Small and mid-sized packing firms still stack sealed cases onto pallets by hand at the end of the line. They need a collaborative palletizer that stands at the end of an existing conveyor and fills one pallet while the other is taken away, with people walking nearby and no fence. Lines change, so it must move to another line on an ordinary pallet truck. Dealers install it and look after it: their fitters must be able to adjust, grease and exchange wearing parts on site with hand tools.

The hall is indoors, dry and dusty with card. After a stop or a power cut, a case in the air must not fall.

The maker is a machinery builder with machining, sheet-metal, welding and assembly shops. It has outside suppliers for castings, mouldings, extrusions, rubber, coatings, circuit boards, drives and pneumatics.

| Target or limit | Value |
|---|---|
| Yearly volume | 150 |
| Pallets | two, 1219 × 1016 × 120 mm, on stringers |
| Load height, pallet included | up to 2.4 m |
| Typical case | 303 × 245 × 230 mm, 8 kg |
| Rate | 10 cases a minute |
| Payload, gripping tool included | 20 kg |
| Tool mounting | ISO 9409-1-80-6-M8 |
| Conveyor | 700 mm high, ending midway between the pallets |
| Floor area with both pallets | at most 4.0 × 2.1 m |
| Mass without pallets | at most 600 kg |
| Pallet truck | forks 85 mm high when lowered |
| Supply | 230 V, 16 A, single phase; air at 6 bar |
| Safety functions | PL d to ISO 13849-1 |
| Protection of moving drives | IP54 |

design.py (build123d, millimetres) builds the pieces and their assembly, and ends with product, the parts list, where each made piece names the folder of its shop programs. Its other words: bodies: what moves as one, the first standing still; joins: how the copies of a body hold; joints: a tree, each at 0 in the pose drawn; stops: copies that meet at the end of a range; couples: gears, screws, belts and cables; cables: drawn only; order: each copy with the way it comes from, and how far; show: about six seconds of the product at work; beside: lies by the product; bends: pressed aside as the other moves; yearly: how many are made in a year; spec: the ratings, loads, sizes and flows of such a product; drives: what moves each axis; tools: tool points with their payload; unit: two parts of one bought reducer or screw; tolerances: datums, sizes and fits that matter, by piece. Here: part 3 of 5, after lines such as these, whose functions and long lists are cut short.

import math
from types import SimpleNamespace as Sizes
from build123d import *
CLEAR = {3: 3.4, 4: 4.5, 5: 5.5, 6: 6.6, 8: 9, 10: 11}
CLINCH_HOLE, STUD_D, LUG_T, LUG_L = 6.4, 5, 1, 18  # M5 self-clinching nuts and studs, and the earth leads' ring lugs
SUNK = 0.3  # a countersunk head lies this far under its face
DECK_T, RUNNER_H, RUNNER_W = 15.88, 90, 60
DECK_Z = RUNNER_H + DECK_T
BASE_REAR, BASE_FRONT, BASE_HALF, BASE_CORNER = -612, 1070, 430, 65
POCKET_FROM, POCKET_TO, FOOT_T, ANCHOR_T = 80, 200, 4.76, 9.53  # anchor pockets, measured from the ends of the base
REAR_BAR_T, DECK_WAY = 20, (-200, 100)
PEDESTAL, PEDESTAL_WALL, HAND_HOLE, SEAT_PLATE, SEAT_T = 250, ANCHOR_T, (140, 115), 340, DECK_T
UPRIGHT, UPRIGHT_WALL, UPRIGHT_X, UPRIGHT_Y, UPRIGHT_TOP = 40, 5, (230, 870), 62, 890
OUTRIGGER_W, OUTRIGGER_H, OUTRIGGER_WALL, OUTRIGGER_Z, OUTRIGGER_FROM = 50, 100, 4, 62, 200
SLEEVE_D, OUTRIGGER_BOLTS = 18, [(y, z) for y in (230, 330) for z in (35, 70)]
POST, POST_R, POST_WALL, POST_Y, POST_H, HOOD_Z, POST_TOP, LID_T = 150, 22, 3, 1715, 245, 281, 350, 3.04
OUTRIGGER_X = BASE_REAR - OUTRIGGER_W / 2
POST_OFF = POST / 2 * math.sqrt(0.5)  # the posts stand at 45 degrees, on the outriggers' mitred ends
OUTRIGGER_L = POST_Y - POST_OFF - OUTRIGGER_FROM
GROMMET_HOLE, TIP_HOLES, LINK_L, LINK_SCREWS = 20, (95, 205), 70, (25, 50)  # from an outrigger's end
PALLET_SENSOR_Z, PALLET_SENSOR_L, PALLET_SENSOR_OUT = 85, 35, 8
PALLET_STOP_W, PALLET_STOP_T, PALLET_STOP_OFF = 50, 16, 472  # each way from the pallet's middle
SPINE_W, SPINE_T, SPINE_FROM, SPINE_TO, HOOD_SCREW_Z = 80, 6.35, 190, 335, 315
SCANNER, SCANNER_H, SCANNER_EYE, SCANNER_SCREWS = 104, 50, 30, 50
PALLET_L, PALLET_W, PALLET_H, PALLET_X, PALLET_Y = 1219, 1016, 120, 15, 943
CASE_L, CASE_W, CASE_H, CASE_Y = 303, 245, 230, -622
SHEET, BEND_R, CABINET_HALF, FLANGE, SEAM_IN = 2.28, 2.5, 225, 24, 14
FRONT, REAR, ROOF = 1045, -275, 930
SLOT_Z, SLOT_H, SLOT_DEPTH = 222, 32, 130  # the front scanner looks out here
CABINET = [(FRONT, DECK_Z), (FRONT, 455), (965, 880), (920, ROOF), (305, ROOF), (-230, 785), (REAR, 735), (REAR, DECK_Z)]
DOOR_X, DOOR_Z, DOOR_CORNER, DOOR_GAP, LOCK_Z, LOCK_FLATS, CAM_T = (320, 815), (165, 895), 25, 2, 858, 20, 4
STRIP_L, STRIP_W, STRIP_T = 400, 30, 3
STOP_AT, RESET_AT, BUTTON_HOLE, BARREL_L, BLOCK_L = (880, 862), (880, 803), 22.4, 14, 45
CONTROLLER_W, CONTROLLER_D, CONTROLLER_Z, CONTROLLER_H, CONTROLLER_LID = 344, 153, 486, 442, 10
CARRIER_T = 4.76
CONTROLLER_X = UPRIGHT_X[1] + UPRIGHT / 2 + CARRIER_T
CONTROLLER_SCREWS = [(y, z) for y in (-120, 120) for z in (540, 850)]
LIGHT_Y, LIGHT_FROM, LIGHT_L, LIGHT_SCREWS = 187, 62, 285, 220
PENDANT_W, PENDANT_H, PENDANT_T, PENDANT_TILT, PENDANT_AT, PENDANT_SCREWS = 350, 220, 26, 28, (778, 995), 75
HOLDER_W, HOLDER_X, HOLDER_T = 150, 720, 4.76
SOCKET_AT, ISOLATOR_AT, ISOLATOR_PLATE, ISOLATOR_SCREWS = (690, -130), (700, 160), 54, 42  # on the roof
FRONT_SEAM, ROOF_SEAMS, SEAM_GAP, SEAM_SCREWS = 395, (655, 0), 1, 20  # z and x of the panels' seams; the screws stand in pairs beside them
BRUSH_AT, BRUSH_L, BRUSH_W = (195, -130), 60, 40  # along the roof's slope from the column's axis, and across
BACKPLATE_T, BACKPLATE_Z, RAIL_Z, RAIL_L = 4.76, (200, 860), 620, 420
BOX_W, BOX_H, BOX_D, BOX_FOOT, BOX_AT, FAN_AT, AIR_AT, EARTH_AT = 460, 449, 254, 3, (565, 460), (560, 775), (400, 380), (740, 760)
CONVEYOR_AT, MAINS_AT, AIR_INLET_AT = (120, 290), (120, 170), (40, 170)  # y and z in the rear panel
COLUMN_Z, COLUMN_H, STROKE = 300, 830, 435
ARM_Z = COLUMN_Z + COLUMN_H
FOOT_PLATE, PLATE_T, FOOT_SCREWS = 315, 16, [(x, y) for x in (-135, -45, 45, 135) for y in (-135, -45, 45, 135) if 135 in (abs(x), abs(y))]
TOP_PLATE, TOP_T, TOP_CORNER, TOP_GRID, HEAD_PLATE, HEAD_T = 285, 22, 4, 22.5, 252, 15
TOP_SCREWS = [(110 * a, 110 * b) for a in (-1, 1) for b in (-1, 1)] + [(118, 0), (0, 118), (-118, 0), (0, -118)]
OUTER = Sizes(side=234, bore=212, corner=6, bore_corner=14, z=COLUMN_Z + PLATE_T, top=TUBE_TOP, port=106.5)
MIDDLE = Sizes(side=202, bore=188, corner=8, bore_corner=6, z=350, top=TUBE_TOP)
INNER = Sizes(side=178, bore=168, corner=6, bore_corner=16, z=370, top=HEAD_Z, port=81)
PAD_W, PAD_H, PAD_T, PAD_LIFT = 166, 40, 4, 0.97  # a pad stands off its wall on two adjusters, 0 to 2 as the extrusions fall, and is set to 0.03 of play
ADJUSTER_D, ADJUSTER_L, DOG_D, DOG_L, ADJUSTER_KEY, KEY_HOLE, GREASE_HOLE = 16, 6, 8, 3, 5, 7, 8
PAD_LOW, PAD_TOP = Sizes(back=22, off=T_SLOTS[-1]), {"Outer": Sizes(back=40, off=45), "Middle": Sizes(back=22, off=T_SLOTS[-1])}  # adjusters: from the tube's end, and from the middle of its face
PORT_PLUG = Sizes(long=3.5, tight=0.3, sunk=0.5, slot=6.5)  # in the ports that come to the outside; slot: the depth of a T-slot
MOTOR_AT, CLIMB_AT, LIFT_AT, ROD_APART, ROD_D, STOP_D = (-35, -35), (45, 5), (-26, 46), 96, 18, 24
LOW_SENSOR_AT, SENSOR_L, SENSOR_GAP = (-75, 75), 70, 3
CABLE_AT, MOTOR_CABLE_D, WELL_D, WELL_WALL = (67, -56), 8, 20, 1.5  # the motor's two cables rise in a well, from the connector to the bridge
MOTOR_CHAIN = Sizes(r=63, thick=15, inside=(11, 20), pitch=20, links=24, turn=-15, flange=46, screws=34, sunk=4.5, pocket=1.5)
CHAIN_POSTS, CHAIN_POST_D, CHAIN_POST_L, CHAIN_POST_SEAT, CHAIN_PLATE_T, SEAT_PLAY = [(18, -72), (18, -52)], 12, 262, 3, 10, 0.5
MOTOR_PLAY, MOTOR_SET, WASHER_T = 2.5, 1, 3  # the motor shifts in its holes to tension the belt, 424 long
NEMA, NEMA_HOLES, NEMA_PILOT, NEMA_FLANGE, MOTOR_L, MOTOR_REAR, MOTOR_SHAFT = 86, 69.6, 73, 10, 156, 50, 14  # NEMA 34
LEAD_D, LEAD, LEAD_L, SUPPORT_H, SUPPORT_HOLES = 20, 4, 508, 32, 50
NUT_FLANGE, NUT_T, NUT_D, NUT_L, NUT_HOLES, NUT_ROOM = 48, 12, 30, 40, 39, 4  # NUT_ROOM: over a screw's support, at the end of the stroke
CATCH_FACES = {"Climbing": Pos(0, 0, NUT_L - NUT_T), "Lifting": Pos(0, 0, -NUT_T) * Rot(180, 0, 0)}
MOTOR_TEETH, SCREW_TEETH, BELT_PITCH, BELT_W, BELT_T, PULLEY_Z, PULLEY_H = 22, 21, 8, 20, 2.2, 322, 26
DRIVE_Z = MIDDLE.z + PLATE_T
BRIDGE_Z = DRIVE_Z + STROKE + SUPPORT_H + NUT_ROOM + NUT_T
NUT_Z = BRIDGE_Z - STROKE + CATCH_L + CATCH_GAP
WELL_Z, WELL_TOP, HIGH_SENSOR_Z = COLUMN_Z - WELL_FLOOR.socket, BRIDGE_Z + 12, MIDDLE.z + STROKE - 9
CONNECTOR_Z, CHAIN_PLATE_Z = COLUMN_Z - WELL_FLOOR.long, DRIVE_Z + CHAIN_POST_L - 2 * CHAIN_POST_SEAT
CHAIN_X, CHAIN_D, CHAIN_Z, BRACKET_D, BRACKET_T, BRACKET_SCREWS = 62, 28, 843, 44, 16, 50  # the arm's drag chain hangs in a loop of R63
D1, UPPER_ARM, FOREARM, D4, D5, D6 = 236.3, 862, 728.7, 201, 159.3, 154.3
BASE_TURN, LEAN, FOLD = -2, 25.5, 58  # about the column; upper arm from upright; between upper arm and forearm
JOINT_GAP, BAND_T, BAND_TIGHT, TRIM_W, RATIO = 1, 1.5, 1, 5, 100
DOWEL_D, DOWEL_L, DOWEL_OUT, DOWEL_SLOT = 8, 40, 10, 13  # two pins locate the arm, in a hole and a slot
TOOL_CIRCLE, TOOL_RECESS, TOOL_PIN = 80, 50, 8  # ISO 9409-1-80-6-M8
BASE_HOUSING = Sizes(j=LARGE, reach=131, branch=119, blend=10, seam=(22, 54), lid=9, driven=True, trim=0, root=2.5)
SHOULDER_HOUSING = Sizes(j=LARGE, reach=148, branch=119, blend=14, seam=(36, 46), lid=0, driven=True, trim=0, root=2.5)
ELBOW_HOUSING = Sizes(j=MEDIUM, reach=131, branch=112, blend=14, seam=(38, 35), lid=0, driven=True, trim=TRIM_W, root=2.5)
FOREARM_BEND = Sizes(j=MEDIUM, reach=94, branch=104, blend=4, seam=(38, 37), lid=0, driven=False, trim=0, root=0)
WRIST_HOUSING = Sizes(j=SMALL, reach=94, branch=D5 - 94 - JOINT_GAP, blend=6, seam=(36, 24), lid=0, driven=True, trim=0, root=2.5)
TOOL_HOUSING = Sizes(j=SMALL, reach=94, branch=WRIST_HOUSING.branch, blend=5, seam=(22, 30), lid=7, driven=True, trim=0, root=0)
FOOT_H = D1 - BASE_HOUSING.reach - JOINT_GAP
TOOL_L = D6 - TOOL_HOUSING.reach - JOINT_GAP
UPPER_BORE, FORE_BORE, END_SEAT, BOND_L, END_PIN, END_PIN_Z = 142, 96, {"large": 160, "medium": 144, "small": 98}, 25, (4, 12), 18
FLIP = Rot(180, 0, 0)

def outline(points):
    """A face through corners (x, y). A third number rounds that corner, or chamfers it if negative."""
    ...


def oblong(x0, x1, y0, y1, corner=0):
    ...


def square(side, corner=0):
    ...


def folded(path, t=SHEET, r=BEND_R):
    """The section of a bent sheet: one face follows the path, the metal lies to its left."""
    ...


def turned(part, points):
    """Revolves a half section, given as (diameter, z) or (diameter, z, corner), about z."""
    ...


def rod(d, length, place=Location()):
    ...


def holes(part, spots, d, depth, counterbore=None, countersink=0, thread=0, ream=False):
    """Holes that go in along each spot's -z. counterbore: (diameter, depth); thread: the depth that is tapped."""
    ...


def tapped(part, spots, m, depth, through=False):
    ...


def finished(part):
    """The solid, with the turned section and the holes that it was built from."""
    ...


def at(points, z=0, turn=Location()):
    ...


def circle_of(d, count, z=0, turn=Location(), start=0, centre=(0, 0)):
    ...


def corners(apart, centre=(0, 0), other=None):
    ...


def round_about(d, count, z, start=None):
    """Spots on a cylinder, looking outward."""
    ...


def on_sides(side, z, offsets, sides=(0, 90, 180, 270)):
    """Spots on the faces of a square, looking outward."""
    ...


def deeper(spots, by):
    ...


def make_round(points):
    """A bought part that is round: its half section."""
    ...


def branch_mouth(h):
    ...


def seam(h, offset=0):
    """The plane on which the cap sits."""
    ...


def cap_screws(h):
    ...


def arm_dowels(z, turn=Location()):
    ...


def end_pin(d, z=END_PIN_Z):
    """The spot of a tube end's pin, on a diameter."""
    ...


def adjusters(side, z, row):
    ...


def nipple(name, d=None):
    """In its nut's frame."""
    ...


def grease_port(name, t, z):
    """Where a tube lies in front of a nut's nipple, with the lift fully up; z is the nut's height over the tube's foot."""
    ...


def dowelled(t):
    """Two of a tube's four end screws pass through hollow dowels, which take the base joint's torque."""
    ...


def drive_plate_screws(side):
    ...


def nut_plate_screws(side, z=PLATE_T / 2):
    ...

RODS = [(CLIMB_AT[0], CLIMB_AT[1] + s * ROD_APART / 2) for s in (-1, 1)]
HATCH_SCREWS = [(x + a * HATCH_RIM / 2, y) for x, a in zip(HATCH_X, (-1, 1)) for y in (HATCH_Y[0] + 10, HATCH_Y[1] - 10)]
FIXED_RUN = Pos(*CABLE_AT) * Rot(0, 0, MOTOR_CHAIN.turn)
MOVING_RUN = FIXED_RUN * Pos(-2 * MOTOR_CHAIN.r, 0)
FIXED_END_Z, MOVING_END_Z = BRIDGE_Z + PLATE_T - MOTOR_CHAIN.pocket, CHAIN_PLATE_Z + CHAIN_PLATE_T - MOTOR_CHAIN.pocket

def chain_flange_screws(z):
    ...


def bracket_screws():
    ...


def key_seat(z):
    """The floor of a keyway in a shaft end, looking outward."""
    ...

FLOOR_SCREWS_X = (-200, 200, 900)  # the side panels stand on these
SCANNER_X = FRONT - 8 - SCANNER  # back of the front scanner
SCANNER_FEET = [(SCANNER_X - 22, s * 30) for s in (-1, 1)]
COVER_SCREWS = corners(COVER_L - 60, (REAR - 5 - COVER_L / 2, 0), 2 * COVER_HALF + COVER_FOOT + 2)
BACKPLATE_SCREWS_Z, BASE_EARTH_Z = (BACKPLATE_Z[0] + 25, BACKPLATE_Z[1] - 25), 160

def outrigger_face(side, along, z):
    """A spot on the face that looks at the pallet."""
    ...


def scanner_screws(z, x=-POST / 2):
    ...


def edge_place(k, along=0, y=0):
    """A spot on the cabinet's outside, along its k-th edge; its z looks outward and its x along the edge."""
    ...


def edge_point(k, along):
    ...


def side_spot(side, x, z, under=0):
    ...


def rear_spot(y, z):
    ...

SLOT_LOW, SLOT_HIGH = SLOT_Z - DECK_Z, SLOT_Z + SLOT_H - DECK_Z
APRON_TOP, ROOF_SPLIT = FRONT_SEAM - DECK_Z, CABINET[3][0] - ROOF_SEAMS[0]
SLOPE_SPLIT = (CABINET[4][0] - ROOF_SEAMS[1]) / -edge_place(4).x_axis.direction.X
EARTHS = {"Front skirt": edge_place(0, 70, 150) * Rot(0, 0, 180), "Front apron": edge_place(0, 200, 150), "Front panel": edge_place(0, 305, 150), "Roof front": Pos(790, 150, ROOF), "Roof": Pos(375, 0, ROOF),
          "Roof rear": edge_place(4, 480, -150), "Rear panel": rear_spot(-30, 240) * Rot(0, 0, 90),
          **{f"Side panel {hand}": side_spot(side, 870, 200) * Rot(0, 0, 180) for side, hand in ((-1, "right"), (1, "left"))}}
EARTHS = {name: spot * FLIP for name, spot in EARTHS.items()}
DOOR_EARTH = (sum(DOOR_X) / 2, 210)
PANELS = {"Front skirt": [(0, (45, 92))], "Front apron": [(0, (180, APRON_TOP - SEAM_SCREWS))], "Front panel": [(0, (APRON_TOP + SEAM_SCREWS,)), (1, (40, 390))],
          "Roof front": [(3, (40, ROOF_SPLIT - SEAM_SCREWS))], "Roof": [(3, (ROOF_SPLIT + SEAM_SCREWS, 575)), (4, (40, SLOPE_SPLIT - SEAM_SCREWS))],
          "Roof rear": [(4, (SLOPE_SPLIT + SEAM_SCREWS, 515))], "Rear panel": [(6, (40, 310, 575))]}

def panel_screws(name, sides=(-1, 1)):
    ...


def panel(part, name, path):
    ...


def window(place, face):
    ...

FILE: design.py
def light_screws(side):
    return [edge_place(1, LIGHT_FROM + LIGHT_L / 2 + s * LIGHT_SCREWS / 2, side * LIGHT_Y) for s in (-1, 1)]


def make_front_skirt():
    with BuildPart() as part:
        panel(part, "Front skirt", [edge_point(0, 1), edge_point(0, SLOT_LOW)])
        window(edge_place(0, SLOT_LOW), oblong(-60, 20, -32, 32, 10))  # the scanner's display
    return finished(part)


def make_front_apron():
    with BuildPart() as part:
        panel(part, "Front apron", [edge_point(0, SLOT_HIGH), edge_point(0, APRON_TOP - SEAM_GAP / 2)])
    return finished(part)


def make_front_panel():
    with BuildPart() as part:
        panel(part, "Front panel", [edge_point(0, APRON_TOP + SEAM_GAP / 2), CABINET[1], CABINET[2], edge_point(2, -2)])
        window(edge_place(1), oblong(28, 600, -CONTROLLER_W / 2 - 2, CONTROLLER_W / 2 + 2, 4))
        holes(part, light_screws(-1) + light_screws(1), CLEAR[4], SHEET)
        holes(part, [edge_place(1, LIGHT_FROM + LIGHT_L / 2, s * LIGHT_Y) for s in (-1, 1)], 7, SHEET)  # the lights' leads
    return finished(part)


HOLDER_SCREWS = corners(36, (HOLDER_X - 36, 0), HOLDER_W - 40)
COLUMN_WAY, COLUMN_GAP = edge_place(4, SLOPE_SPLIT), OUTER.side / 2 + 5  # where the column's axis passes the roof

def make_roof_front():
    with BuildPart() as part:
        panel(part, "Roof front", [CABINET[3], edge_point(3, ROOF_SPLIT - SEAM_GAP / 2)])
        window(edge_place(3), oblong(-20, CABINET[3][0] - CONTROLLER_X + 2, -CONTROLLER_W / 2 - 2, CONTROLLER_W / 2 + 2, 4))
        holes(part, at(HOLDER_SCREWS + corners(ISOLATOR_SCREWS, ISOLATOR_AT), ROOF), CLEAR[4], SHEET)
        holes(part, at([SOCKET_AT, ISOLATOR_AT], ROOF), BUTTON_HOLE, SHEET)
    return finished(part)


def column_window():
    window(COLUMN_WAY, oblong(-COLUMN_GAP - 4, COLUMN_GAP + 4, -COLUMN_GAP, COLUMN_GAP, 6))


def make_roof():
    with BuildPart() as part:
        panel(part, "Roof", [edge_point(3, ROOF_SPLIT + SEAM_GAP / 2), CABINET[4], edge_point(4, SLOPE_SPLIT - SEAM_GAP / 2)])
        column_window()
        window(COLUMN_WAY, oblong(-160, -100, 75, COLUMN_GAP, 8))  # a way for a cable, at the column's corner
    return finished(part)


def make_roof_rear():
    x, y = BRUSH_AT
    with BuildPart() as part:
        panel(part, "Roof rear", [edge_point(4, SLOPE_SPLIT + SEAM_GAP / 2), CABINET[5], edge_point(5, -2)])
        column_window()
        window(COLUMN_WAY, oblong(CHAIN_X - 22, CHAIN_X + 22, -186, 20 - COLUMN_GAP, 6))  # the drag chain
        window(COLUMN_WAY, folded([(COLUMN_GAP - 20, y + 40), (x - 45, y - 15), (x, y - 15)], 30, 8))  # a cable can be laid from the column into the brush
        window(COLUMN_WAY * Pos(x, y), oblong(-BRUSH_L / 2, BRUSH_L / 2, -BRUSH_W / 2, BRUSH_W / 2, 4))
    return finished(part)


def make_cable_brush():
    """Two rows of bristles on a self-adhesive frame; z = 0 is the roof's underside."""
    with BuildPart() as part:
        extrude(oblong(-BRUSH_L / 2, BRUSH_L / 2 + 6, -BRUSH_W / 2 - 8, BRUSH_W / 2 + 8), -4)
        with Locations((0, 0, -2)):
            with GridLocations(6, 0, 10, 1):
                Box(1.5, BRUSH_W, 4, mode=Mode.SUBTRACT)
    return finished(part)


def make_roof_brace():
    """Welded under the roof; it takes the screws of the pendant holder and the isolator."""
    with BuildPart() as part:
        extrude(oblong(ROOF_SEAMS[0] + 3, HOLDER_X + 20, FLANGE + 3 - CABINET_HALF, CABINET_HALF - FLANGE - 3, 5), HOLDER_T)
        holes(part, at([SOCKET_AT, ISOLATOR_AT], HOLDER_T), 40, HOLDER_T)
        tapped(part, at(HOLDER_SCREWS + corners(ISOLATOR_SCREWS, ISOLATOR_AT), HOLDER_T), 4, HOLDER_T, through=True)
    return finished(part)


def make_rear_panel():
    with BuildPart() as part:
        panel(part, "Rear panel", [CABINET[6], edge_point(6, -1)])
        for point, d in ((CONVEYOR_AT, BUTTON_HOLE), (MAINS_AT, 20.4), (AIR_INLET_AT, 16.4)):
            holes(part, [rear_spot(*point)], d, SHEET)
    return finished(part)


PENDANT = Pos(PENDANT_AT[0], 0, PENDANT_AT[1]) * Rot(0, PENDANT_TILT, 0)  # the middle of its back


def make_pendant_holder():
    tilt = math.radians(PENDANT_TILT)
    top, tip = ((x, PENDANT_AT[1] - (x - PENDANT_AT[0]) * math.tan(tilt)) for x in (HOLDER_X, PENDANT_AT[0] + 50))
    with BuildPart() as part:
        extrude(Plane.XZ * folded([tip, top, (HOLDER_X, ROOF + HOLDER_T), (HOLDER_X - 65, ROOF + HOLDER_T)], HOLDER_T, 5), HOLDER_W / 2, both=True)
        holes(part, at(HOLDER_SCREWS, ROOF + HOLDER_T) + [PENDANT * s for s in at(corners(PENDANT_SCREWS))], CLEAR[4], HOLDER_T)  # VESA 75
    return finished(part)


BOX_SCREWS = corners(380, BOX_AT, 400)
RAIL_SCREWS = [(BOX_AT[0] + s * (RAIL_L / 2 - 15), RAIL_Z) for s in (-1, 1)]
AIR_SCREWS = [(AIR_AT[0] + s * 50, AIR_AT[1]) for s in (-1, 1)]
EARTH_SCREWS = [(EARTH_AT[0] + s * 62, EARTH_AT[1]) for s in (-1, 1)]


def on_backplate(points, y=0):
    """Spots on the wiring side of the back plate."""
    return [Pos(x, y, z) * Rot(-90, 0, 0) for x, z in points]


def make_backplate():
    """y = 0 is the wiring side; the arm's control box hangs on the other."""
    with BuildPart() as part:
        with BuildSketch(Plane.XZ):
            add(oblong(UPRIGHT_X[0] - UPRIGHT / 2, UPRIGHT_X[1] + 11, *BACKPLATE_Z, 6))
            add(oblong(BOX_AT[0] - 60, BOX_AT[0] + 160, 280, 520, 10), mode=Mode.SUBTRACT)  # the box's plugs
            with Locations(FAN_AT):
                Circle(57, mode=Mode.SUBTRACT)
        extrude(amount=BACKPLATE_T)
        holes(part, on_backplate([(x, z) for x in UPRIGHT_X for z in BACKPLATE_SCREWS_Z]), CLEAR[5], BACKPLATE_T)
        holes(part, on_backplate(BOX_SCREWS), CLEAR[6], BACKPLATE_T)
        tapped(part, on_backplate(RAIL_SCREWS + AIR_SCREWS + EARTH_SCREWS + corners(105, FAN_AT)), 4, BACKPLATE_T, through=True)
    return finished(part)


# ======== Bought units of the cabinet
def controller_plan():
    return outline([(0, -CONTROLLER_W / 2), (CONTROLLER_D, -CONTROLLER_W / 2, -22), (CONTROLLER_D, CONTROLLER_W / 2, -22), (0, CONTROLLER_W / 2)])


def make_controller():
    with BuildPart() as part:
        extrude(controller_plan(), CONTROLLER_H)
        with BuildSketch(Plane.YZ.offset(CONTROLLER_D) * Pos(0, CONTROLLER_H / 2)):  # cooling fins, aslant
            with Locations([Rot(0, 0, 45) * Pos(0, 10 * k) for k in range(-24, 25)]):
                Rectangle(600, 5)
            Rectangle(CONTROLLER_W - 60, CONTROLLER_H - 30, mode=Mode.INTERSECT)
        extrude(amount=-6, mode=Mode.SUBTRACT)
        tapped(part, [Pos(0, y, z - CONTROLLER_Z) * Rot(0, -90, 0) for y, z in CONTROLLER_SCREWS], 6, 14, through=True)
    return finished(part)


def make_controller_lid():
    with BuildPart() as part:
        extrude(controller_plan(), CONTROLLER_LID)
    return finished(part)


def make_light_ring():
    with BuildPart() as part:
        extrude(oblong(-24, 24, -88, 88, 24), 2)
        extrude(oblong(-17, 17, -81, 81, 17), 2, mode=Mode.SUBTRACT)
    return finished(part)


def make_light_strip():
    with BuildPart() as part:
        extrude(oblong(-LIGHT_L / 2, LIGHT_L / 2, -8, 8, 5), 9)
        tapped(part, at([(s * LIGHT_SCREWS / 2, 0) for s in (-1, 1)], 0, FLIP), 4, 7, through=True)
    return finished(part)


def make_pendant():
    with BuildPart() as part:
        extrude(oblong(-PENDANT_H / 2, PENDANT_H / 2, -PENDANT_W / 2, PENDANT_W / 2, 12), PENDANT_T)
        fillet(part.edges().group_by(Axis.Z)[0], 10)
        extrude(oblong(-PENDANT_H / 2 - 32, 0, -28, 28, 14), PENDANT_T)  # the stop button's ear
        extrude(oblong(0, PENDANT_H / 2 + 14, -150, 150, 6), 12)  # the grip along its lower edge
        extrude(Pos(8, 0, PENDANT_T) * oblong(-82, 82, -146, 146), -2, mode=Mode.SUBTRACT)
        tapped(part, at(corners(PENDANT_SCREWS), 0, FLIP), 4, 10, through=True)
    return finished(part)


def make_screen():
    with BuildPart() as part:
        Box(162, 290, 2)
    return finished(part)


def make_mushroom(shank=0):
    """The head of a stop button; with a shank, the M22 barrel that passes the panel."""
    barrel = [(0, -shank), (22, -shank), (22, 0)] if shank else [(0, 0)]
    return make_round([*barrel, (28, 0), (28, 8), (20, 8), (20, 14), (34, 16), (34, 27, 6), (0, 29)])


def make_panel_part(d, high, edge, bore=0, barrel=22):
    """A button, socket, switch, lock or gland on a threaded barrel."""
    return make_round([(bore, -BARREL_L), (barrel, -BARREL_L), (barrel, 0), (d, 0), (d, high, edge), (bore, high)])


def make_isolator():
    with BuildPart() as part:
        turned(part, [(0, -BARREL_L), (22, -BARREL_L), (22, 0), (40, 0), (40, 10, 1), (32, 10), (30, 36, 3), (0, 36)])
        extrude(square(ISOLATOR_PLATE, 5), 3)
        holes(part, at(corners(ISOLATOR_SCREWS), 3), CLEAR[4], 3)
    return finished(part)


def make_contact_block():
    """It is the ring nut behind the panel as well."""
    return make_round([(22, 0), (22, BARREL_L), (0, BARREL_L), (0, BLOCK_L), (34, BLOCK_L), (34, 0)])


def make_door_lock():
    """Four flats keep it from turning in the door."""
    with BuildPart() as part:
        Cylinder(11, BARREL_L, align=(Align.CENTER, Align.CENTER, Align.MAX))
        extrude(square(LOCK_FLATS), -BARREL_L, mode=Mode.INTERSECT)
        turned(part, [(0, 0), (28, 0), (28, 5, 2), (0, 5)])
        tapped(part, [Pos(0, 0, -BARREL_L) * FLIP], 5, 9, through=True)
    return finished(part)


def make_lock_cam():
    """Cranked from the lock's end to the back of the side panel; z = 0 is the door's outer face."""
    with BuildPart() as part:
        extrude(Plane.YZ * folded([(54, -SHEET), (36, -SHEET), (24, -BARREL_L), (-10, -BARREL_L)], CAM_T, 2), 9, both=True)
        holes(part, [Pos(0, 0, -BARREL_L)], CLEAR[5], CAM_T)
    return finished(part)


def make_earth_bar():
    with BuildPart() as part:
        extrude(oblong(-70, 70, -6, 6), 11)
        holes(part, at([(x - EARTH_AT[0], 0) for x, _ in EARTH_SCREWS], 11), CLEAR[4], 11)
    return finished(part)


def make_ring_lug():
    with BuildPart() as part:
        with BuildSketch():
            Circle(5)
            add(oblong(0, LUG_L, -2.5, 2.5))
            Circle(2.65, mode=Mode.SUBTRACT)
        extrude(amount=LUG_T)
        extrude(oblong(LUG_L - 8, LUG_L, -2.5, 2.5), 5)
    return finished(part)


def make_clinch_nut():
    return make_round([(5, -0.9), (CLINCH_HOLE, -0.9), (CLINCH_HOLE, 0), (8.7, 0), (8.7, 2), (5, 2)])


def make_control_box():
    feet = at([(x - BOX_AT[0], z - BOX_AT[1]) for x, z in BOX_SCREWS])
    with BuildPart() as part:
        extrude(Pos(0, 0, -BOX_FOOT) * oblong(-BOX_W / 2, BOX_W / 2, -BOX_H / 2, BOX_H / 2, 12), BOX_FOOT - BOX_D)
        add([rod(20, BOX_FOOT, foot * FLIP) for foot in feet])
        tapped(part, feet, 6, 12, through=True)
    return finished(part)


def make_din_rail():
    """EN 60715, 35 x 7.5."""
    half = [(12.5, 1), (12.5, 7.5), (17.5, 7.5), (17.5, 6.5), (13.5, 6.5), (13.5, 0)]
    with BuildPart() as part:
        extrude(Plane.YZ * outline(half + [(-y, z) for y, z in half[::-1]]), RAIL_L / 2, both=True)
        holes(part, at([(x - BOX_AT[0], 0) for x, _ in RAIL_SCREWS], 1), CLEAR[4], 1)
    return finished(part)


def make_rail_unit(wide, high, deep):
    """A unit whose clip grips the rail's lips."""
    half = [(18.5, 4), (16.8, 6), (16.8, 6.5), (17.5, 6.5), (17.5, 7.5)]
    shell = [(high / 2, 4), (high / 2, deep - 20), (22, deep - 20), (22, deep)]
    with BuildPart() as part:
        extrude(Plane.YZ * outline(half[::-1] + shell + [(-y, z) for y, z in (half[::-1] + shell)[::-1]]), wide / 2, both=True)
    return finished(part)


def make_fan():
    with BuildPart() as part:
        extrude(square(120, 6), 25)
        revolve(Plane.XZ * oblong(22, 57, 3, 25), Axis.Z, mode=Mode.SUBTRACT)
        with BuildSketch():
            Circle(57)
            Circle(22, mode=Mode.SUBTRACT)
            with PolarLocations(40, 4):
                Rectangle(44, 6, mode=Mode.SUBTRACT)
        extrude(amount=3, mode=Mode.SUBTRACT)
        holes(part, at(corners(105), 25), CLEAR[4], 25)
    return finished(part)


def make_air_unit():
    """Shut-off valve, filter-regulator and pressure switch on their bracket; +y is down."""
    with BuildPart() as part:
        extrude(oblong(-62, 62, -22, 22, 4), 3)
        extrude(oblong(-40, 40, -22, 22, 4), 55)
        with Locations(Pos(-15, 15, 30) * Rot(90, 0, 0)):
            Cylinder(19, 160)
        holes(part, at([(x - AIR_AT[0], 0) for x, _ in AIR_SCREWS], 3), CLEAR[4], 3)
    return finished(part)


# ======== What it stacks
def make_pallet():
    """Three stringers along x, seven boards on top and three below."""
    with BuildPart() as part:
        with Locations([(0, s * (PALLET_W / 2 - 19), PALLET_H / 2) for s in (-1, 0, 1)]):
            Box(PALLET_L, 38, PALLET_H - 32)
        with Locations([(s * 300, 0, 16) for s in (-1, 1)]):
            Box(230, PALLET_W, 76, mode=Mode.SUBTRACT)
        with Locations([(k * 168, 0, PALLET_H - 8) for k in range(-2, 3)]):
            Box(100, PALLET_W, 16)
        with Locations([(s * (PALLET_L / 2 - 70), 0, z) for s in (-1, 1) for z in (8, PALLET_H - 8)] + [(0, 0, 8)]):
            Box(140, PALLET_W, 16)
    return finished(part)


def make_case():
    with BuildPart() as part:
        Box(CASE_L, CASE_W, CASE_H, align=(Align.CENTER, Align.CENTER, Align.MIN))
        chamfer(part.edges(), 2)
    return finished(part)


# ======== Putting it together: each copy's place and body, the joins, and the order
PLACES, BODIES, JOINS, TAPPED, LUGS = {}, {"frame": []}, [], {}, {}
UP, DOWN = Vector(0, 0, 1), Vector(0, 0, -1)


def copy(piece, place, body):
    PLACES.setdefault(piece, []).append(place)
    name = f"{piece}-{len(PLACES[piece])}"
    BODIES.setdefault(body, []).append(name)
    return name


def put(steps, piece, place=Location(), way=UP, body="frame", join=None, travel=150, **how):
    """One copy in a step of its own. join: (kind, the copies that it is joined to)."""
    name = copy(piece, place, body)
    steps.append({"put": [name], **(how or {"from": way, "travel": travel})})
    JOINS.extend([name, other, join[0]] for other in (join or ())[1:])
    return name


def put_unit(steps, parts, way, travel=150):
    """The parts of one bought unit, each (piece, place, body), in one step."""
    names = [copy(*part) for part in parts]
    steps.append({"put": names, "from": way, "travel": travel})
    return names


def put_group(steps, name, inner, way, travel=300):
    steps += [{"group": name, "steps": inner}, {"put": ["@" + name], "from": way, "travel": travel}]


def put_each(steps, piece, spots, body="frame", travel=60):
    """Copies that each come in along their own z; those that come the same way share a step."""
    ways, names = {}, []
    for spot in spots:
        names.append(copy(piece, spot, body))
        ways.setdefault(tuple(round(v, 6) + 0 for v in spot.z_axis.direction), []).append(names[-1])
    steps += [{"put": same, "from": way, "travel": travel} for way, same in ways.items()]
    return names


def screw(steps, head, m, length, spots, place=Location(), body="frame"):
    """All but the button heads, which hold covers, boards and the cabinet's units, carry a patch of thread lock. Cap screws in the joints are of class 12.9."""
    return put_each(steps, f"{head} screw M{m}x{length}" + ", thread lock" * (head != "Button"), [place * spot for spot in spots], body, length + 5)


def join(kind, *pairs):
    JOINS.extend([a, b, kind] for a, b in pairs)


def put_bush(steps, spot, wall, body="frame"):
    put(steps, "Cable bush", spot, spot.z_axis.direction, body, ("press", wall), travel=40)


def build_base(steps):
    """MIG welded, then coated."""
    base = []
    deck = put(base, "Deck", Pos(0, 0, RUNNER_H))
    along_x = Rot(0, 90, 0) * Rot(0, 0, 90)
    bar = put(base, "Rear bar", Pos(BASE_REAR, 0, 0), DOWN, join=("weld", deck))
    put(base, "Middle runner", Pos(BASE_REAR + REAR_BAR_T, 0, RUNNER_H / 2) * along_x, DOWN, join=("weld", deck))
    for side in (-1, 1):
        put(base, "Side runner", Pos(BASE_REAR + POCKET_TO, side * (BASE_HALF - RUNNER_W / 2), RUNNER_H / 2) * along_x, DOWN, join=("weld", deck))
    for x, side, turn in ((BASE_FRONT, 1, Location()), (BASE_FRONT, -1, FLIP), (BASE_REAR, 1, Rot(0, 180, 0)), (BASE_REAR, -1, Rot(0, 0, 180))):
        foot = put(base, "Corner foot", Pos(x, side * BASE_HALF, RUNNER_H / 2) * turn, DOWN, join=("weld", deck))
        put(base, "Anchor plate", Pos(x, side * BASE_HALF, ANCHOR_T / 2) * turn, DOWN, join=("weld", foot))
    walls = [put(base, "Pedestal wall", Rot(0, 0, turn) * Pos(PEDESTAL / 2 - PEDESTAL_WALL, 0, DECK_Z), join=("weld", deck)) for turn in range(0, 360, 90)]
    join("weld", *zip(walls, walls[1:] + walls[:1]))
    put(base, "Column seat", Pos(0, 0, COLUMN_Z - SEAT_T), join=("weld", *walls))
    uprights = [put(base, "Upright", Pos(x, UPRIGHT_Y, DECK_Z), join=("weld", deck)) for x in UPRIGHT_X]
    put(base, "Frame rail", Pos(UPRIGHT_X[0] + UPRIGHT / 2, UPRIGHT_Y, UPRIGHT_TOP - UPRIGHT / 2 - 5) * Rot(0, 90, 0), join=("weld", *uprights))
    put(base, "Controller carrier", Pos(CONTROLLER_X - CARRIER_T, 0, 0), Vector(1, 0, 0), join=("weld", uprights[1]))
    steps += base
    put_bush(steps, Pos(*DECK_WAY, DECK_Z), deck)
    put_bush(steps, Pos(BASE_REAR, DECK_WAY[1], RUNNER_H / 2) * Rot(0, -90, 0), bar)


def post_place(side):
    return Pos(OUTRIGGER_X - POST_OFF, side * POST_Y) * Rot(0, 0, side * 135)


def put_scanner(steps, place):
    put_unit(steps, [("Safety scanner", place, "frame"), ("Scanner window", place * Pos(SCANNER / 2 + 2, 0, 0), "frame")], UP)


def build_outrigger(steps, side, hand):
    wing, stand, hood, place, root = [], [], [], post_place(side), Pos(OUTRIGGER_X, side * OUTRIGGER_FROM, OUTRIGGER_Z)
    beam = put(wing, f"Outrigger {hand}", root)
    bolts_at = [Pos(BASE_REAR - OUTRIGGER_W, side * y, z) * Rot(0, -90, 0) for y, z in OUTRIGGER_BOLTS]
    join("weld", *((sleeve, beam) for sleeve in put_each(wing, "Bolt sleeve", bolts_at)))
    for s in (-1, 1):
        put(wing, "Pallet stop", Pos(BASE_REAR, side * PALLET_Y + s * PALLET_STOP_OFF, OUTRIGGER_Z), Vector(1, 0, 0), join=("weld", beam))
    eye = root * outrigger_face(side, PALLET_Y - OUTRIGGER_FROM, PALLET_SENSOR_Z - OUTRIGGER_Z)
    put_each(wing, "Pallet sensor", [eye * Pos(0, 0, PALLET_SENSOR_OUT)])
    put_each(wing, "Nut M18", [eye])
    post, end = put(stand, "Scanner post", place), root * Pos(0, side * OUTRIGGER_L, (OUTRIGGER_H + SPINE_T) / 2)
    put(stand, "Post link", end * (Location() if side > 0 else FLIP), join=("weld", post))
    put(stand, "Grommet", place * on_sides(POST, OUTRIGGER_Z, (0,), (180,))[0], in_place="opened")  # squeezed into its hole
    put(stand, "Hood spine", place * Pos(POST_WALL - POST / 2, 0, 0))
    put_scanner(stand, place * Pos(POST_WALL + SPINE_T - POST / 2, 0, POST_H))
    screw(stand, "Button", 5, 16, scanner_screws(POST_H - SCANNER_H / 2), place)
    shell = put(hood, "Scanner hood", place * Pos(0, 0, HOOD_Z))
    put(hood, "Hood lid", place * Pos(0, 0, POST_TOP - LID_T), join=("weld", shell))
    put_group(stand, f"hood {hand}", hood, UP)
    screw(stand, "Button", 5, 8, scanner_screws(HOOD_SCREW_Z), place)
    put_group(wing, f"post {hand}", stand, place.x_axis.direction, 150)
    screw(wing, "Button", 6, 12, at([(0, -side * back) for back in LINK_SCREWS], SPINE_T / 2), end)
    put_group(steps, f"outrigger {hand}", wing, Vector(-1, 0, 0))
    screw(steps, "Cap", 10, 65, bolts_at)


def put_pads(steps, t, z, row, body, inward):
    """Pads inside the top of a tube, or outside its bottom. All adjusters are screwed in from outside."""
    for spot in on_sides(t.bore if inward else t.side, z, (0,)):
        out, back = spot.z_axis.direction, spot * (FLIP if inward else Location()) * Pos(0, 0, PAD_LIFT)
        steps.append({"put": [copy("Pad adjuster", back * Pos(0, s * row.off), body) for s in (-1, 1)], "from": out, "travel": 25})
        pad = ("Mouth pad", back * Pos(0, 0, PAD_T) * FLIP) if t is OUTER else ("Guide pad", back)
        put(steps, *pad, back.z_axis.direction, body, travel=20)


def put_plugs(steps, t, tube, body):
    """They close a tube's ports and the key sockets of its upper adjusters, once the pads are set. The other ports never leave the tubes."""
    inside, nut, nut_z, slot = (MIDDLE, "Climbing", BRIDGE_Z, PORT_PLUG.slot) if t is OUTER else (INNER, "Lifting", NUT_Z + STROKE, 0)
    ports = put_each(steps, "Key port plug", deeper(adjusters(t.side, inside.z + STROKE + PAD_LOW.back, PAD_LOW), slot + PORT_PLUG.sunk), body, 30)
    ports += put_each(steps, "Grease port plug", deeper(grease_port(nut, t, nut_z), PORT_PLUG.sunk), body, 30)
    join("press", *((port, tube) for port in ports))
    upper = list(enumerate(PLACES["Pad adjuster"], 1))[-8:]
    sockets = put_each(steps, "Key socket plug", [place * Pos(0, 0, -ADJUSTER_L) * FLIP for _, place in upper], body, 30)
    join("press", *((socket_plug, f"Pad adjuster-{k}") for socket_plug, (k, _) in zip(sockets, upper)))


def put_chain_end(steps, place, body):
    put(steps, "Motor chain bracket", place, body=body)
    screw(steps, "Cap", 4, 20, chain_flange_screws(BRACKET_T - MOTOR_CHAIN.sunk), place, body)


def build_column(steps):
    column, drive, floor = [], [], Pos(0, 0, DRIVE_Z)
    put(column, "Foot plate", Pos(0, 0, COLUMN_Z))
    put_each(column, "Lower stop", at(RODS, OUTER.z))
    put_each(column, "Bridge rod", at(RODS, MIDDLE.z))
    screw(column, "Cap", 8, 60, at(RODS, COLUMN_Z + 8.5, FLIP))
    put(column, "End sensor", Pos(*LOW_SENSOR_AT, MIDDLE.z - SENSOR_GAP), DOWN)
    put(column, "Nut M18", Pos(*LOW_SENSOR_AT, COLUMN_Z) * FLIP, DOWN)
    well = []
    bottom = put(well, "Well floor", Pos(*CABLE_AT, COLUMN_Z))
    put(well, "Column connector", Pos(*CABLE_AT, CONNECTOR_Z) * FLIP, DOWN)
    put(well, "Cable well", Pos(*CABLE_AT, WELL_Z), join=("glue", bottom))
    put_group(column, "cable well", well, DOWN, 600)
    join("glue", (bottom, "Foot plate-1"))

    put(drive, "Drive plate", Pos(0, 0, MIDDLE.z), body="middle stage")
    _, shaft = put_unit(drive, [("Lift motor", floor * Pos(*MOTOR_AT), "middle stage"), ("Lift motor shaft", floor * Pos(*MOTOR_AT), "lift motor")], UP)
    washers = at(corners(NEMA_HOLES, MOTOR_AT), MIDDLE.z, FLIP)
    put_each(drive, "Motor washer", washers, "middle stage")
    screw(drive, "Cap", 5, 30, deeper(washers, -WASHER_T), body="middle stage")
    for post in CHAIN_POSTS:
        put(drive, "Chain post", Pos(*post, DRIVE_Z - CHAIN_POST_SEAT), body="middle stage")
        screw(drive, "Cap", 6, 25, at([post], MIDDLE.z, FLIP), body="middle stage")
    put(drive, "Chain plate", Pos(0, 0, CHAIN_PLATE_Z), body="middle stage")
    screw(drive, "Cap", 6, 20, at(CHAIN_POSTS, CHAIN_PLATE_Z + CHAIN_PLATE_T), body="middle stage")
    put_chain_end(drive, MOVING_RUN * Pos(0, 0, MOVING_END_Z), "middle stage")
    # The lifting screw's pulley has its flange above the belt, the other two below it
    for centre, name, nut_z, nut_body, way_up in ((CLIMB_AT, "Climbing", BRIDGE_Z, "frame", Location()), (LIFT_AT, "Lifting", NUT_Z, "mast", Pos(0, 0, PULLEY_H) * FLIP)):
        place, nut, body = floor * Pos(*centre), Pos(*centre, nut_z), f"{name.lower()} screw"
        put_unit(drive, [("Screw support", place, "middle stage"), ("Screw support sleeve", place, body)], UP)
        screw(drive, "Cap", 5, 25, circle_of(SUPPORT_HOLES, 4, 10, start=45), place, "middle stage")
        spindle, *_ = put_unit(drive, [(f"{name} screw", place, body), (f"{name} nut", nut, nut_body), (f"{name} catch nut", nut * CATCH_FACES[name], nut_body)], UP)
        put(drive, "Lock nut", place * Pos(0, 0, -1) * FLIP, DOWN, body)
        put(drive, "Parallel key", Pos(*centre) * key_seat(PULLEY_Z + PULLEY_H / 2), Vector(-1, 0, 0), body, ("press", spindle), travel=10)
        put(drive, "Screw pulley", Pos(*centre, PULLEY_Z) * way_up, DOWN, body)
        screw(drive, "Set", 5, 16, round_about(MOTOR_SHAFT + 32, 1, PULLEY_Z + PULLEY_H / 2, 0), Pos(*centre), body)
    put(drive, "Motor pulley", Pos(*MOTOR_AT, PULLEY_Z), DOWN, "lift motor")
    screw(drive, "Set", 5, 16, round_about(MOTOR_SHAFT + 32, 1, PULLEY_Z + PULLEY_H / 2, 0), Pos(*MOTOR_AT), "lift motor")
    put(drive, "Toothed belt", Pos(0, 0, PULLEY_Z + (PULLEY_H - BELT_W) / 2), body="middle stage", in_place="opened")  # an endless belt, laid over the pulleys with the motor shifted in
    put_group(column, "lift drive", drive, UP, 600)

    put(column, "Nut plate", Pos(0, 0, NUT_Z), body="mast", travel=550)
    screw(column, "Cap", 5, 25, circle_of(NUT_HOLES, 4, NUT_Z + PLATE_T, start=45, centre=LIFT_AT), body="mast")
    put_each(column, "Upper stop", at(RODS, DRIVE_Z + STROKE))
    put(column, "Bridge", Pos(0, 0, BRIDGE_Z))
    screw(column, "Cap", 8, 80, at(RODS, BRIDGE_Z + PLATE_T))
    screw(column, "Cap", 5, 25, circle_of(NUT_HOLES, 4, BRIDGE_Z + PLATE_T, start=45, centre=CLIMB_AT))
    put_chain_end(column, FIXED_RUN * Pos(0, 0, FIXED_END_Z), "frame")
    put_each(column, "Grease nipple", [Pos(*CLIMB_AT, BRIDGE_Z) * nipple("Climbing")], travel=10)
    put_each(column, "Grease nipple", [Pos(*LIFT_AT, NUT_Z) * nipple("Lifting")], "mast", 10)
    put(column, "Inner tube", Pos(0, 0, INNER.z), body="mast", travel=600)
    screw(column, "Countersunk", 6, 16, deeper(nut_plate_screws(INNER.side), SUNK), Pos(0, 0, NUT_Z), "mast")
    put_pads(column, INNER, INNER.z + PAD_LOW.back, PAD_LOW, "mast", False)
    for t, name, body in ((MIDDLE, "Middle", "middle stage"), (OUTER, "Outer", "frame")):
        stage = []
        tube = put(stage, f"{name} tube", Pos(0, 0, t.z), body=body)
        put_pads(stage, t, t.top - PAD_TOP[name].back, PAD_TOP[name], body, True)
        if t is OUTER:
            join("press", *((dowel, tube) for dowel in put_each(stage, "Hollow dowel", at(dowelled(t), t.z, FLIP))))
        put_group(column, f"{name.lower()} stage", stage, UP, 800)
        put(column, f"{name} wiper", Pos(0, 0, t.top), body=body, join=("glue", tube))
        put_plugs(column, t, tube, body)
        if t is MIDDLE:
            screw(column, "Countersunk", 6, 16, deeper(drive_plate_screws(t.side), SUNK), Pos(0, 0, t.z), body)
            put_pads(column, t, t.z + PAD_LOW.back, PAD_LOW, body, False)
    screw(column, "Cap", 8, 30, at(corners(2 * OUTER.port), COLUMN_Z + 8.5, FLIP))
    eye = on_sides(OUTER.side, HIGH_SENSOR_Z, (0,), (0,))[0]  # fully up, the middle tube's foot has passed it
    put(column, "Upper end sensor", eye * Pos(0, 0, 0.5 - (OUTER.side - OUTER.bore) / 2) * FLIP, eye.z_axis.direction)
    put_each(column, "Nut M18", [eye], travel=80)
    hatch = []
    leaf = put(hatch, "Belt hatch", Pos(0, 0, COLUMN_Z - SHEET))
    put(hatch, "Hatch filter", Pos(0, 0, COLUMN_Z), join=("glue", leaf))
    put_group(column, "belt hatch", hatch, DOWN, 150)
    screw(column, "Button", 5, 10, at(HATCH_SCREWS, COLUMN_Z - SHEET, FLIP))
    put_group(steps, "column", column, UP, 700)
    screw(steps, "Cap", 8, 20, at(FOOT_SCREWS, OUTER.z - 8.5))
    bracket = Pos(CHAIN_X, OUTER.side / 2, CHAIN_Z)
    put(steps, "Chain bracket", bracket, Vector(0, 1, 0))
    screw(steps, "Cap", 6, 20, deeper(bracket_screws(), BRACKET_D - 10), bracket)

def build_column_top(steps):
    join("press", *((dowel, "Inner tube-1") for dowel in put_each(steps, "Hollow dowel", at(dowelled(INNER), INNER.top), "mast")))
    put(steps, "Head plate", Pos(0, 0, INNER.top), body="mast")
    screw(steps, "Cap", 8, 30, at(corners(2 * INNER.port), INNER.top + HEAD_T - 8.5), body="mast")
    top = put(steps, "Top plate", Pos(0, 0, ARM_Z - TOP_T), body="mast")
    join("press", *((pin, top) for pin in put_each(steps, pin_name(DOWEL_D, DOWEL_L), arm_dowels(ARM_Z + DOWEL_OUT - DOWEL_L), "mast")))
    screw(steps, "Cap", 6, 30, at(TOP_SCREWS, ARM_Z - 7), body="mast")
    bracket = Pos(-CHAIN_X, TOP_PLATE / 2, ARM_Z - TOP_T / 2)
    put(steps, "Chain bracket", bracket, Vector(0, 1, 0), "mast")
    screw(steps, "Cap", 6, 20, deeper(bracket_screws(), BRACKET_D - 10), bracket, "mast")


BACKPLATE_Y = UPRIGHT_Y - UPRIGHT / 2
RAIL_UNITS = {"Circuit breaker": (400, 36, 86, 72), "Power supply": (470, 60, 124, 120), "Safety unit": (560, 68, 100, 118), "Contactor": (630, 45, 80, 92), "Terminal block": (700, 60, 60, 50)}


def put_panel_part(steps, piece, nut, spot, grip=SHEET):
    put_each(steps, piece, [spot])
    put_each(steps, nut, [spot * Pos(0, 0, -grip) * FLIP], travel=30)


def put_earth(steps, name, sheet, spot):
    """A flush stud with its lead's lug and nut. Like the clinch nuts, it is pressed in before coating, and masked."""
    if name == "Roof":
        screw(steps, "Button", 5, 10, [spot * FLIP])
    else:
        put(steps, "Earth stud", spot, -spot.z_axis.direction, join=("press", sheet), travel=20)
    LUGS[name] = spot * Pos(0, 0, SHEET)
    put_each(steps, "Ring lug", [LUGS[name]], travel=20)
    put_each(steps, "Earth nut", [LUGS[name] * Pos(0, 0, LUG_T)], travel=20)


def build_cabinet(steps):
    ahead, across = Vector(1, 0, 0), Vector(0, 1, 0)
    place = Pos(CONTROLLER_X, 0, CONTROLLER_Z)
    lid = place * Pos(0, 0, CONTROLLER_H)
    put_unit(steps, [("Motion controller", place, "frame"), ("Controller lid", lid, "frame"), ("Controller light ring", lid * Pos(CONTROLLER_D - 68, 0, CONTROLLER_LID), "frame")], ahead)
    screw(steps, "Cap", 6, 16, [Pos(CONTROLLER_X - CARRIER_T, y, z) * Rot(0, -90, 0) for y, z in CONTROLLER_SCREWS])

    plate, face = [], Pos(0, BACKPLATE_Y, 0)
    put(plate, "Back plate", face)
    put(plate, "Arm control box", on_backplate([BOX_AT], BACKPLATE_Y - BACKPLATE_T)[0], -across)
    screw(plate, "Button", 6, 12, on_backplate(BOX_SCREWS), face)
    rail = put(plate, "DIN rail", on_backplate([(BOX_AT[0], RAIL_Z)], BACKPLATE_Y)[0], across)
    screw(plate, "Button", 4, 6, on_backplate(RAIL_SCREWS, 1), face)
    for name, (x, *_) in RAIL_UNITS.items():
        put(plate, name, on_backplate([(x, RAIL_Z)], BACKPLATE_Y)[0], across, join=("snap", rail), travel=30)
    put(plate, "Fan", on_backplate([FAN_AT], BACKPLATE_Y)[0], across)
    screw(plate, "Cap", 4, 30, on_backplate(corners(105, FAN_AT), 25), face)
    put(plate, "Air unit", on_backplate([AIR_AT], BACKPLATE_Y)[0], across)
    screw(plate, "Button", 4, 8, on_backplate(AIR_SCREWS, 3), face)
    put_each(plate, "Earth bar", on_backplate([EARTH_AT], BACKPLATE_Y))
    screw(plate, "Cap", 4, 16, on_backplate(EARTH_SCREWS, 11), face)
    put_group(steps, "back plate", plate, -across)
    screw(steps, "Button", 5, 10, [Pos(x, BACKPLATE_Y - BACKPLATE_T, z) * Rot(90, 0, 0) for x in UPRIGHT_X for z in BACKPLATE_SCREWS_Z])
    LUGS["Base"] = Pos(UPRIGHT_X[1], BACKPLATE_Y, BASE_EARTH_Z) * Rot(90, 0, 180)
    put_each(steps, "Ring lug", [LUGS["Base"]], travel=20)
    screw(steps, "Button", 5, 8, [Pos(0, 0, LUG_T)], LUGS["Base"])

    eye = []
    put(eye, "Scanner bracket", Pos(SCANNER_X, 0, DECK_Z))
    put_scanner(eye, Pos(SCANNER_X, 0, SLOT_Z))
    screw(eye, "Button", 5, 12, scanner_screws(SLOT_Z - SCANNER_H / 2, SCANNER_X - SHEET))
    put_group(steps, "front scanner", eye, ahead)
    screw(steps, "Button", 6, 12, at(SCANNER_FEET, DECK_Z + SHEET))

    for side, hand in ((-1, "right"), (1, "left")):
        wall, door, out, middle = [], [], across * side, sum(DOOR_X) / 2
        spot = lambda x, z, under=0: side_spot(side, x, z, under)
        panel_name = put(wall, f"Side panel {hand}", Pos(0, side * CABINET_HALF))
        nuts = [s * FLIP for name in PANELS for s in deeper(panel_screws(name, (side,)), 2 * SHEET)]
        join("press", *((nut, panel_name) for nut in put_each(wall, "Clinch nut", nuts, travel=10)))
        put_earth(wall, f"Side panel {hand}", panel_name, EARTHS[f"Side panel {hand}"])
        for x in DOOR_X:
            put(wall, "Door strip", spot(x, sum(DOOR_Z) / 2, SHEET + STRIP_T / 2) * Rot(0, 0, 90), -out, join=("weld", panel_name))
        leaf = put(door, "Door", Pos(0, side * (CABINET_HALF - SHEET / 2)))
        put(door, "Door strip", spot(middle, DOOR_Z[0] + 7, SHEET + STRIP_T / 2), -out, join=("weld", leaf))
        put_earth(door, f"Door {hand}", leaf, spot(*DOOR_EARTH) * FLIP)
        tip = {"at": (middle, side * CABINET_HALF, DOOR_Z[0]), "axis": (-side, 0, 0), "angle": 12}
        wall += [{"group": f"door {hand}", "steps": door}, {"put": [f"@door {hand}"], "turn": tip, "from": UP + out * 0.2, "travel": 40}]
        put_panel_part(wall, "Door lock", "Nut M22", spot(middle, LOCK_Z))
        put(wall, "Lock cam", spot(middle, LOCK_Z) * Rot(0, 0, 90 + 90 * side), -out, travel=30)
        screw(wall, "Cap", 5, 10, [spot(middle, LOCK_Z, BARREL_L + CAM_T) * FLIP])
        put_each(wall, "Stop legend", [spot(*STOP_AT)])
        put_panel_part(wall, "Stop button", "Contact block", spot(*STOP_AT, -2), SHEET + 2)
        put_panel_part(wall, "Reset button", "Contact block", spot(*RESET_AT))
        put_group(steps, f"side {hand}", wall, out)
        screw(steps, "Button", 6, 12, at([(x, side * (CABINET_HALF - SEAM_IN)) for x in FLOOR_SCREWS_X], DECK_Z + SHEET))

    groups, pendant = {name: [] for name in PANELS}, []
    for name, group in groups.items():
        put_earth(group, name, put(group, name), EARTHS[name])
    front, desk, rear = groups["Front panel"], groups["Roof front"], groups["Rear panel"]
    for side in (-1, 1):
        put_each(front, "Light strip", [edge_place(1, LIGHT_FROM + LIGHT_L / 2, side * LIGHT_Y)])
        screw(front, "Button", 4, 8, [s * FLIP for s in deeper(light_screws(side), SHEET)])
    put_panel_part(rear, "Conveyor socket", "Nut M22", rear_spot(*CONVEYOR_AT))
    put_panel_part(rear, "Mains gland", "Nut M20", rear_spot(*MAINS_AT))
    put_panel_part(rear, "Air inlet", "Nut M16", rear_spot(*AIR_INLET_AT))
    put(groups["Roof rear"], "Cable brush", COLUMN_WAY * Pos(*BRUSH_AT, -SHEET), DOWN, join=("glue", "Roof rear-1"))
    top = PENDANT * Pos(0, 0, PENDANT_T)
    put(pendant, "Pendant holder")
    put_unit(pendant, [("Pendant", PENDANT, "frame"), ("Pendant screen", top * Pos(8, 0, -1), "frame"), ("Pendant stop button", top * Pos(-PENDANT_H / 2 - 12, 0, 0), "frame")], PENDANT.z_axis.direction)
    screw(pendant, "Button", 4, 12, at(corners(PENDANT_SCREWS), -HOLDER_T, FLIP), PENDANT)
    put(desk, "Roof brace", Pos(0, 0, ROOF - SHEET - HOLDER_T), DOWN, join=("weld", "Roof front-1"))
    put_panel_part(desk, "Pendant socket", "Nut M22", Pos(*SOCKET_AT, ROOF))
    put_panel_part(desk, "Mains isolator", "Contact block", Pos(*ISOLATOR_AT, ROOF))
    screw(desk, "Button", 4, 12, at(corners(ISOLATOR_SCREWS, ISOLATOR_AT), ROOF + 3))
    put_group(desk, "pendant", pendant, UP)
    screw(desk, "Button", 4, 12, at(HOLDER_SCREWS, ROOF + HOLDER_T))
    for name, group in sorted(groups.items(), key=lambda item: item[1] is desk):  # the pendant overhangs the next panel
        put_group(steps, name.lower(), group, *((UP, 400) if "Roof" in name else (-ahead if group is rear else ahead,)))
        screw(steps, "Button", 5, 8, panel_screws(name))
    put(steps, "Cord cover", way=-ahead, travel=60)
    screw(steps, "Button", 6, 12, at(COVER_SCREWS, DECK_Z + SHEET))


FOOT_SOCKET = Pos(0, 0, ARM_Z + FOOT_H)
GAP = Pos(0, 0, JOINT_GAP)
BASE_JOINT = FOOT_SOCKET * GAP * Rot(0, 0, BASE_TURN)
SHOULDER_JOINT = BASE_JOINT * branch_mouth(BASE_HOUSING) * GAP * Rot(0, 0, 180 - LEAN)
UPPER_TUBE = SHOULDER_JOINT * branch_mouth(SHOULDER_HOUSING)
ELBOW_JOINT = SHOULDER_JOINT * Pos(0, UPPER_ARM, SHOULDER_HOUSING.reach - ELBOW_HOUSING.reach) * Rot(0, 0, 180)
BEND = ELBOW_JOINT * GAP.inverse() * Rot(0, 180, 0) * Rot(0, 0, -FOLD)
FORE_TUBE = BEND * branch_mouth(FOREARM_BEND)
WRIST_1 = BEND * Pos(0, FOREARM, FOREARM_BEND.reach - WRIST_HOUSING.reach) * Rot(0, 0, 180)
WRIST_2 = WRIST_1 * GAP.inverse() * Rot(0, 0, 90 + FOLD - LEAN) * branch_mouth(WRIST_HOUSING).inverse()
WRIST_3 = WRIST_2 * GAP.inverse() * Rot(0, 0, 90) * branch_mouth(TOOL_HOUSING).inverse()
TOOL_SOCKET = Pos(WRIST_3.position) * GAP.inverse()
TOOL = TOOL_SOCKET * Pos(0, 0, -TOOL_L)
# name, housing, its frame, the socket that its output goes into, the housing's body and the output's, its housing and cap
AXES = [Sizes(name=name, h=h, place=place, socket=mouth, body=body, output=output, housing=housing, cap=cap) for name, h, place, mouth, body, output, housing, cap in (
    ("base", BASE_HOUSING, BASE_JOINT, FOOT_SOCKET, "shoulder link", "mast", "Base housing", "Base cap"),
    ("shoulder", SHOULDER_HOUSING, SHOULDER_JOINT, BASE_JOINT * branch_mouth(BASE_HOUSING), "upper arm", "shoulder link", "Shoulder housing", "Shoulder cap"),
    ("elbow", ELBOW_HOUSING, ELBOW_JOINT, BEND * FLIP, "upper arm", "forearm", "Elbow housing", "Elbow cap"),
    ("wrist 1", WRIST_HOUSING, WRIST_1, WRIST_2 * branch_mouth(WRIST_HOUSING), "forearm", "wrist link 1", "Wrist housing", "Wrist cap"),
    ("wrist 2", WRIST_HOUSING, WRIST_2, WRIST_3 * branch_mouth(TOOL_HOUSING), "wrist link 1", "wrist link 2", "Wrist housing", "Wrist cap"),
    ("wrist 3", TOOL_HOUSING, WRIST_3, TOOL_SOCKET, "wrist link 2", "tool", "Tool housing", "Tool cap"))]


def pin_name(d, length):
    return "Dowel pin" if (d, length) == (TOOL_PIN, 20) else f"Dowel pin {d}x{length}"


def put_tube_end(steps, j, mouth, tube, body, outside):
    """The pin goes in before the glue sets."""
    end = put(steps, f"Tube end {j.name}", mouth, -mouth.z_axis.direction, body, ("glue", tube))
    spot = mouth * end_pin(outside)[0]
    put(steps, pin_name(*END_PIN), spot * Pos(0, 0, -END_PIN[1]), spot.z_axis.direction, body, ("press", tube, end), travel=20)


def put_cap(steps, piece, h, place, body):
    put_each(steps, f"{piece} gasket", [place * seam(h).location], body)
    put_each(steps, "Cap spacer", [place * spot for spot in cap_screws(h)], body)
    put_each(steps, piece, [place * seam(h).location], body)
    screw(steps, "Button", 3, 6, deeper(cap_screws(h), -2), place, body)
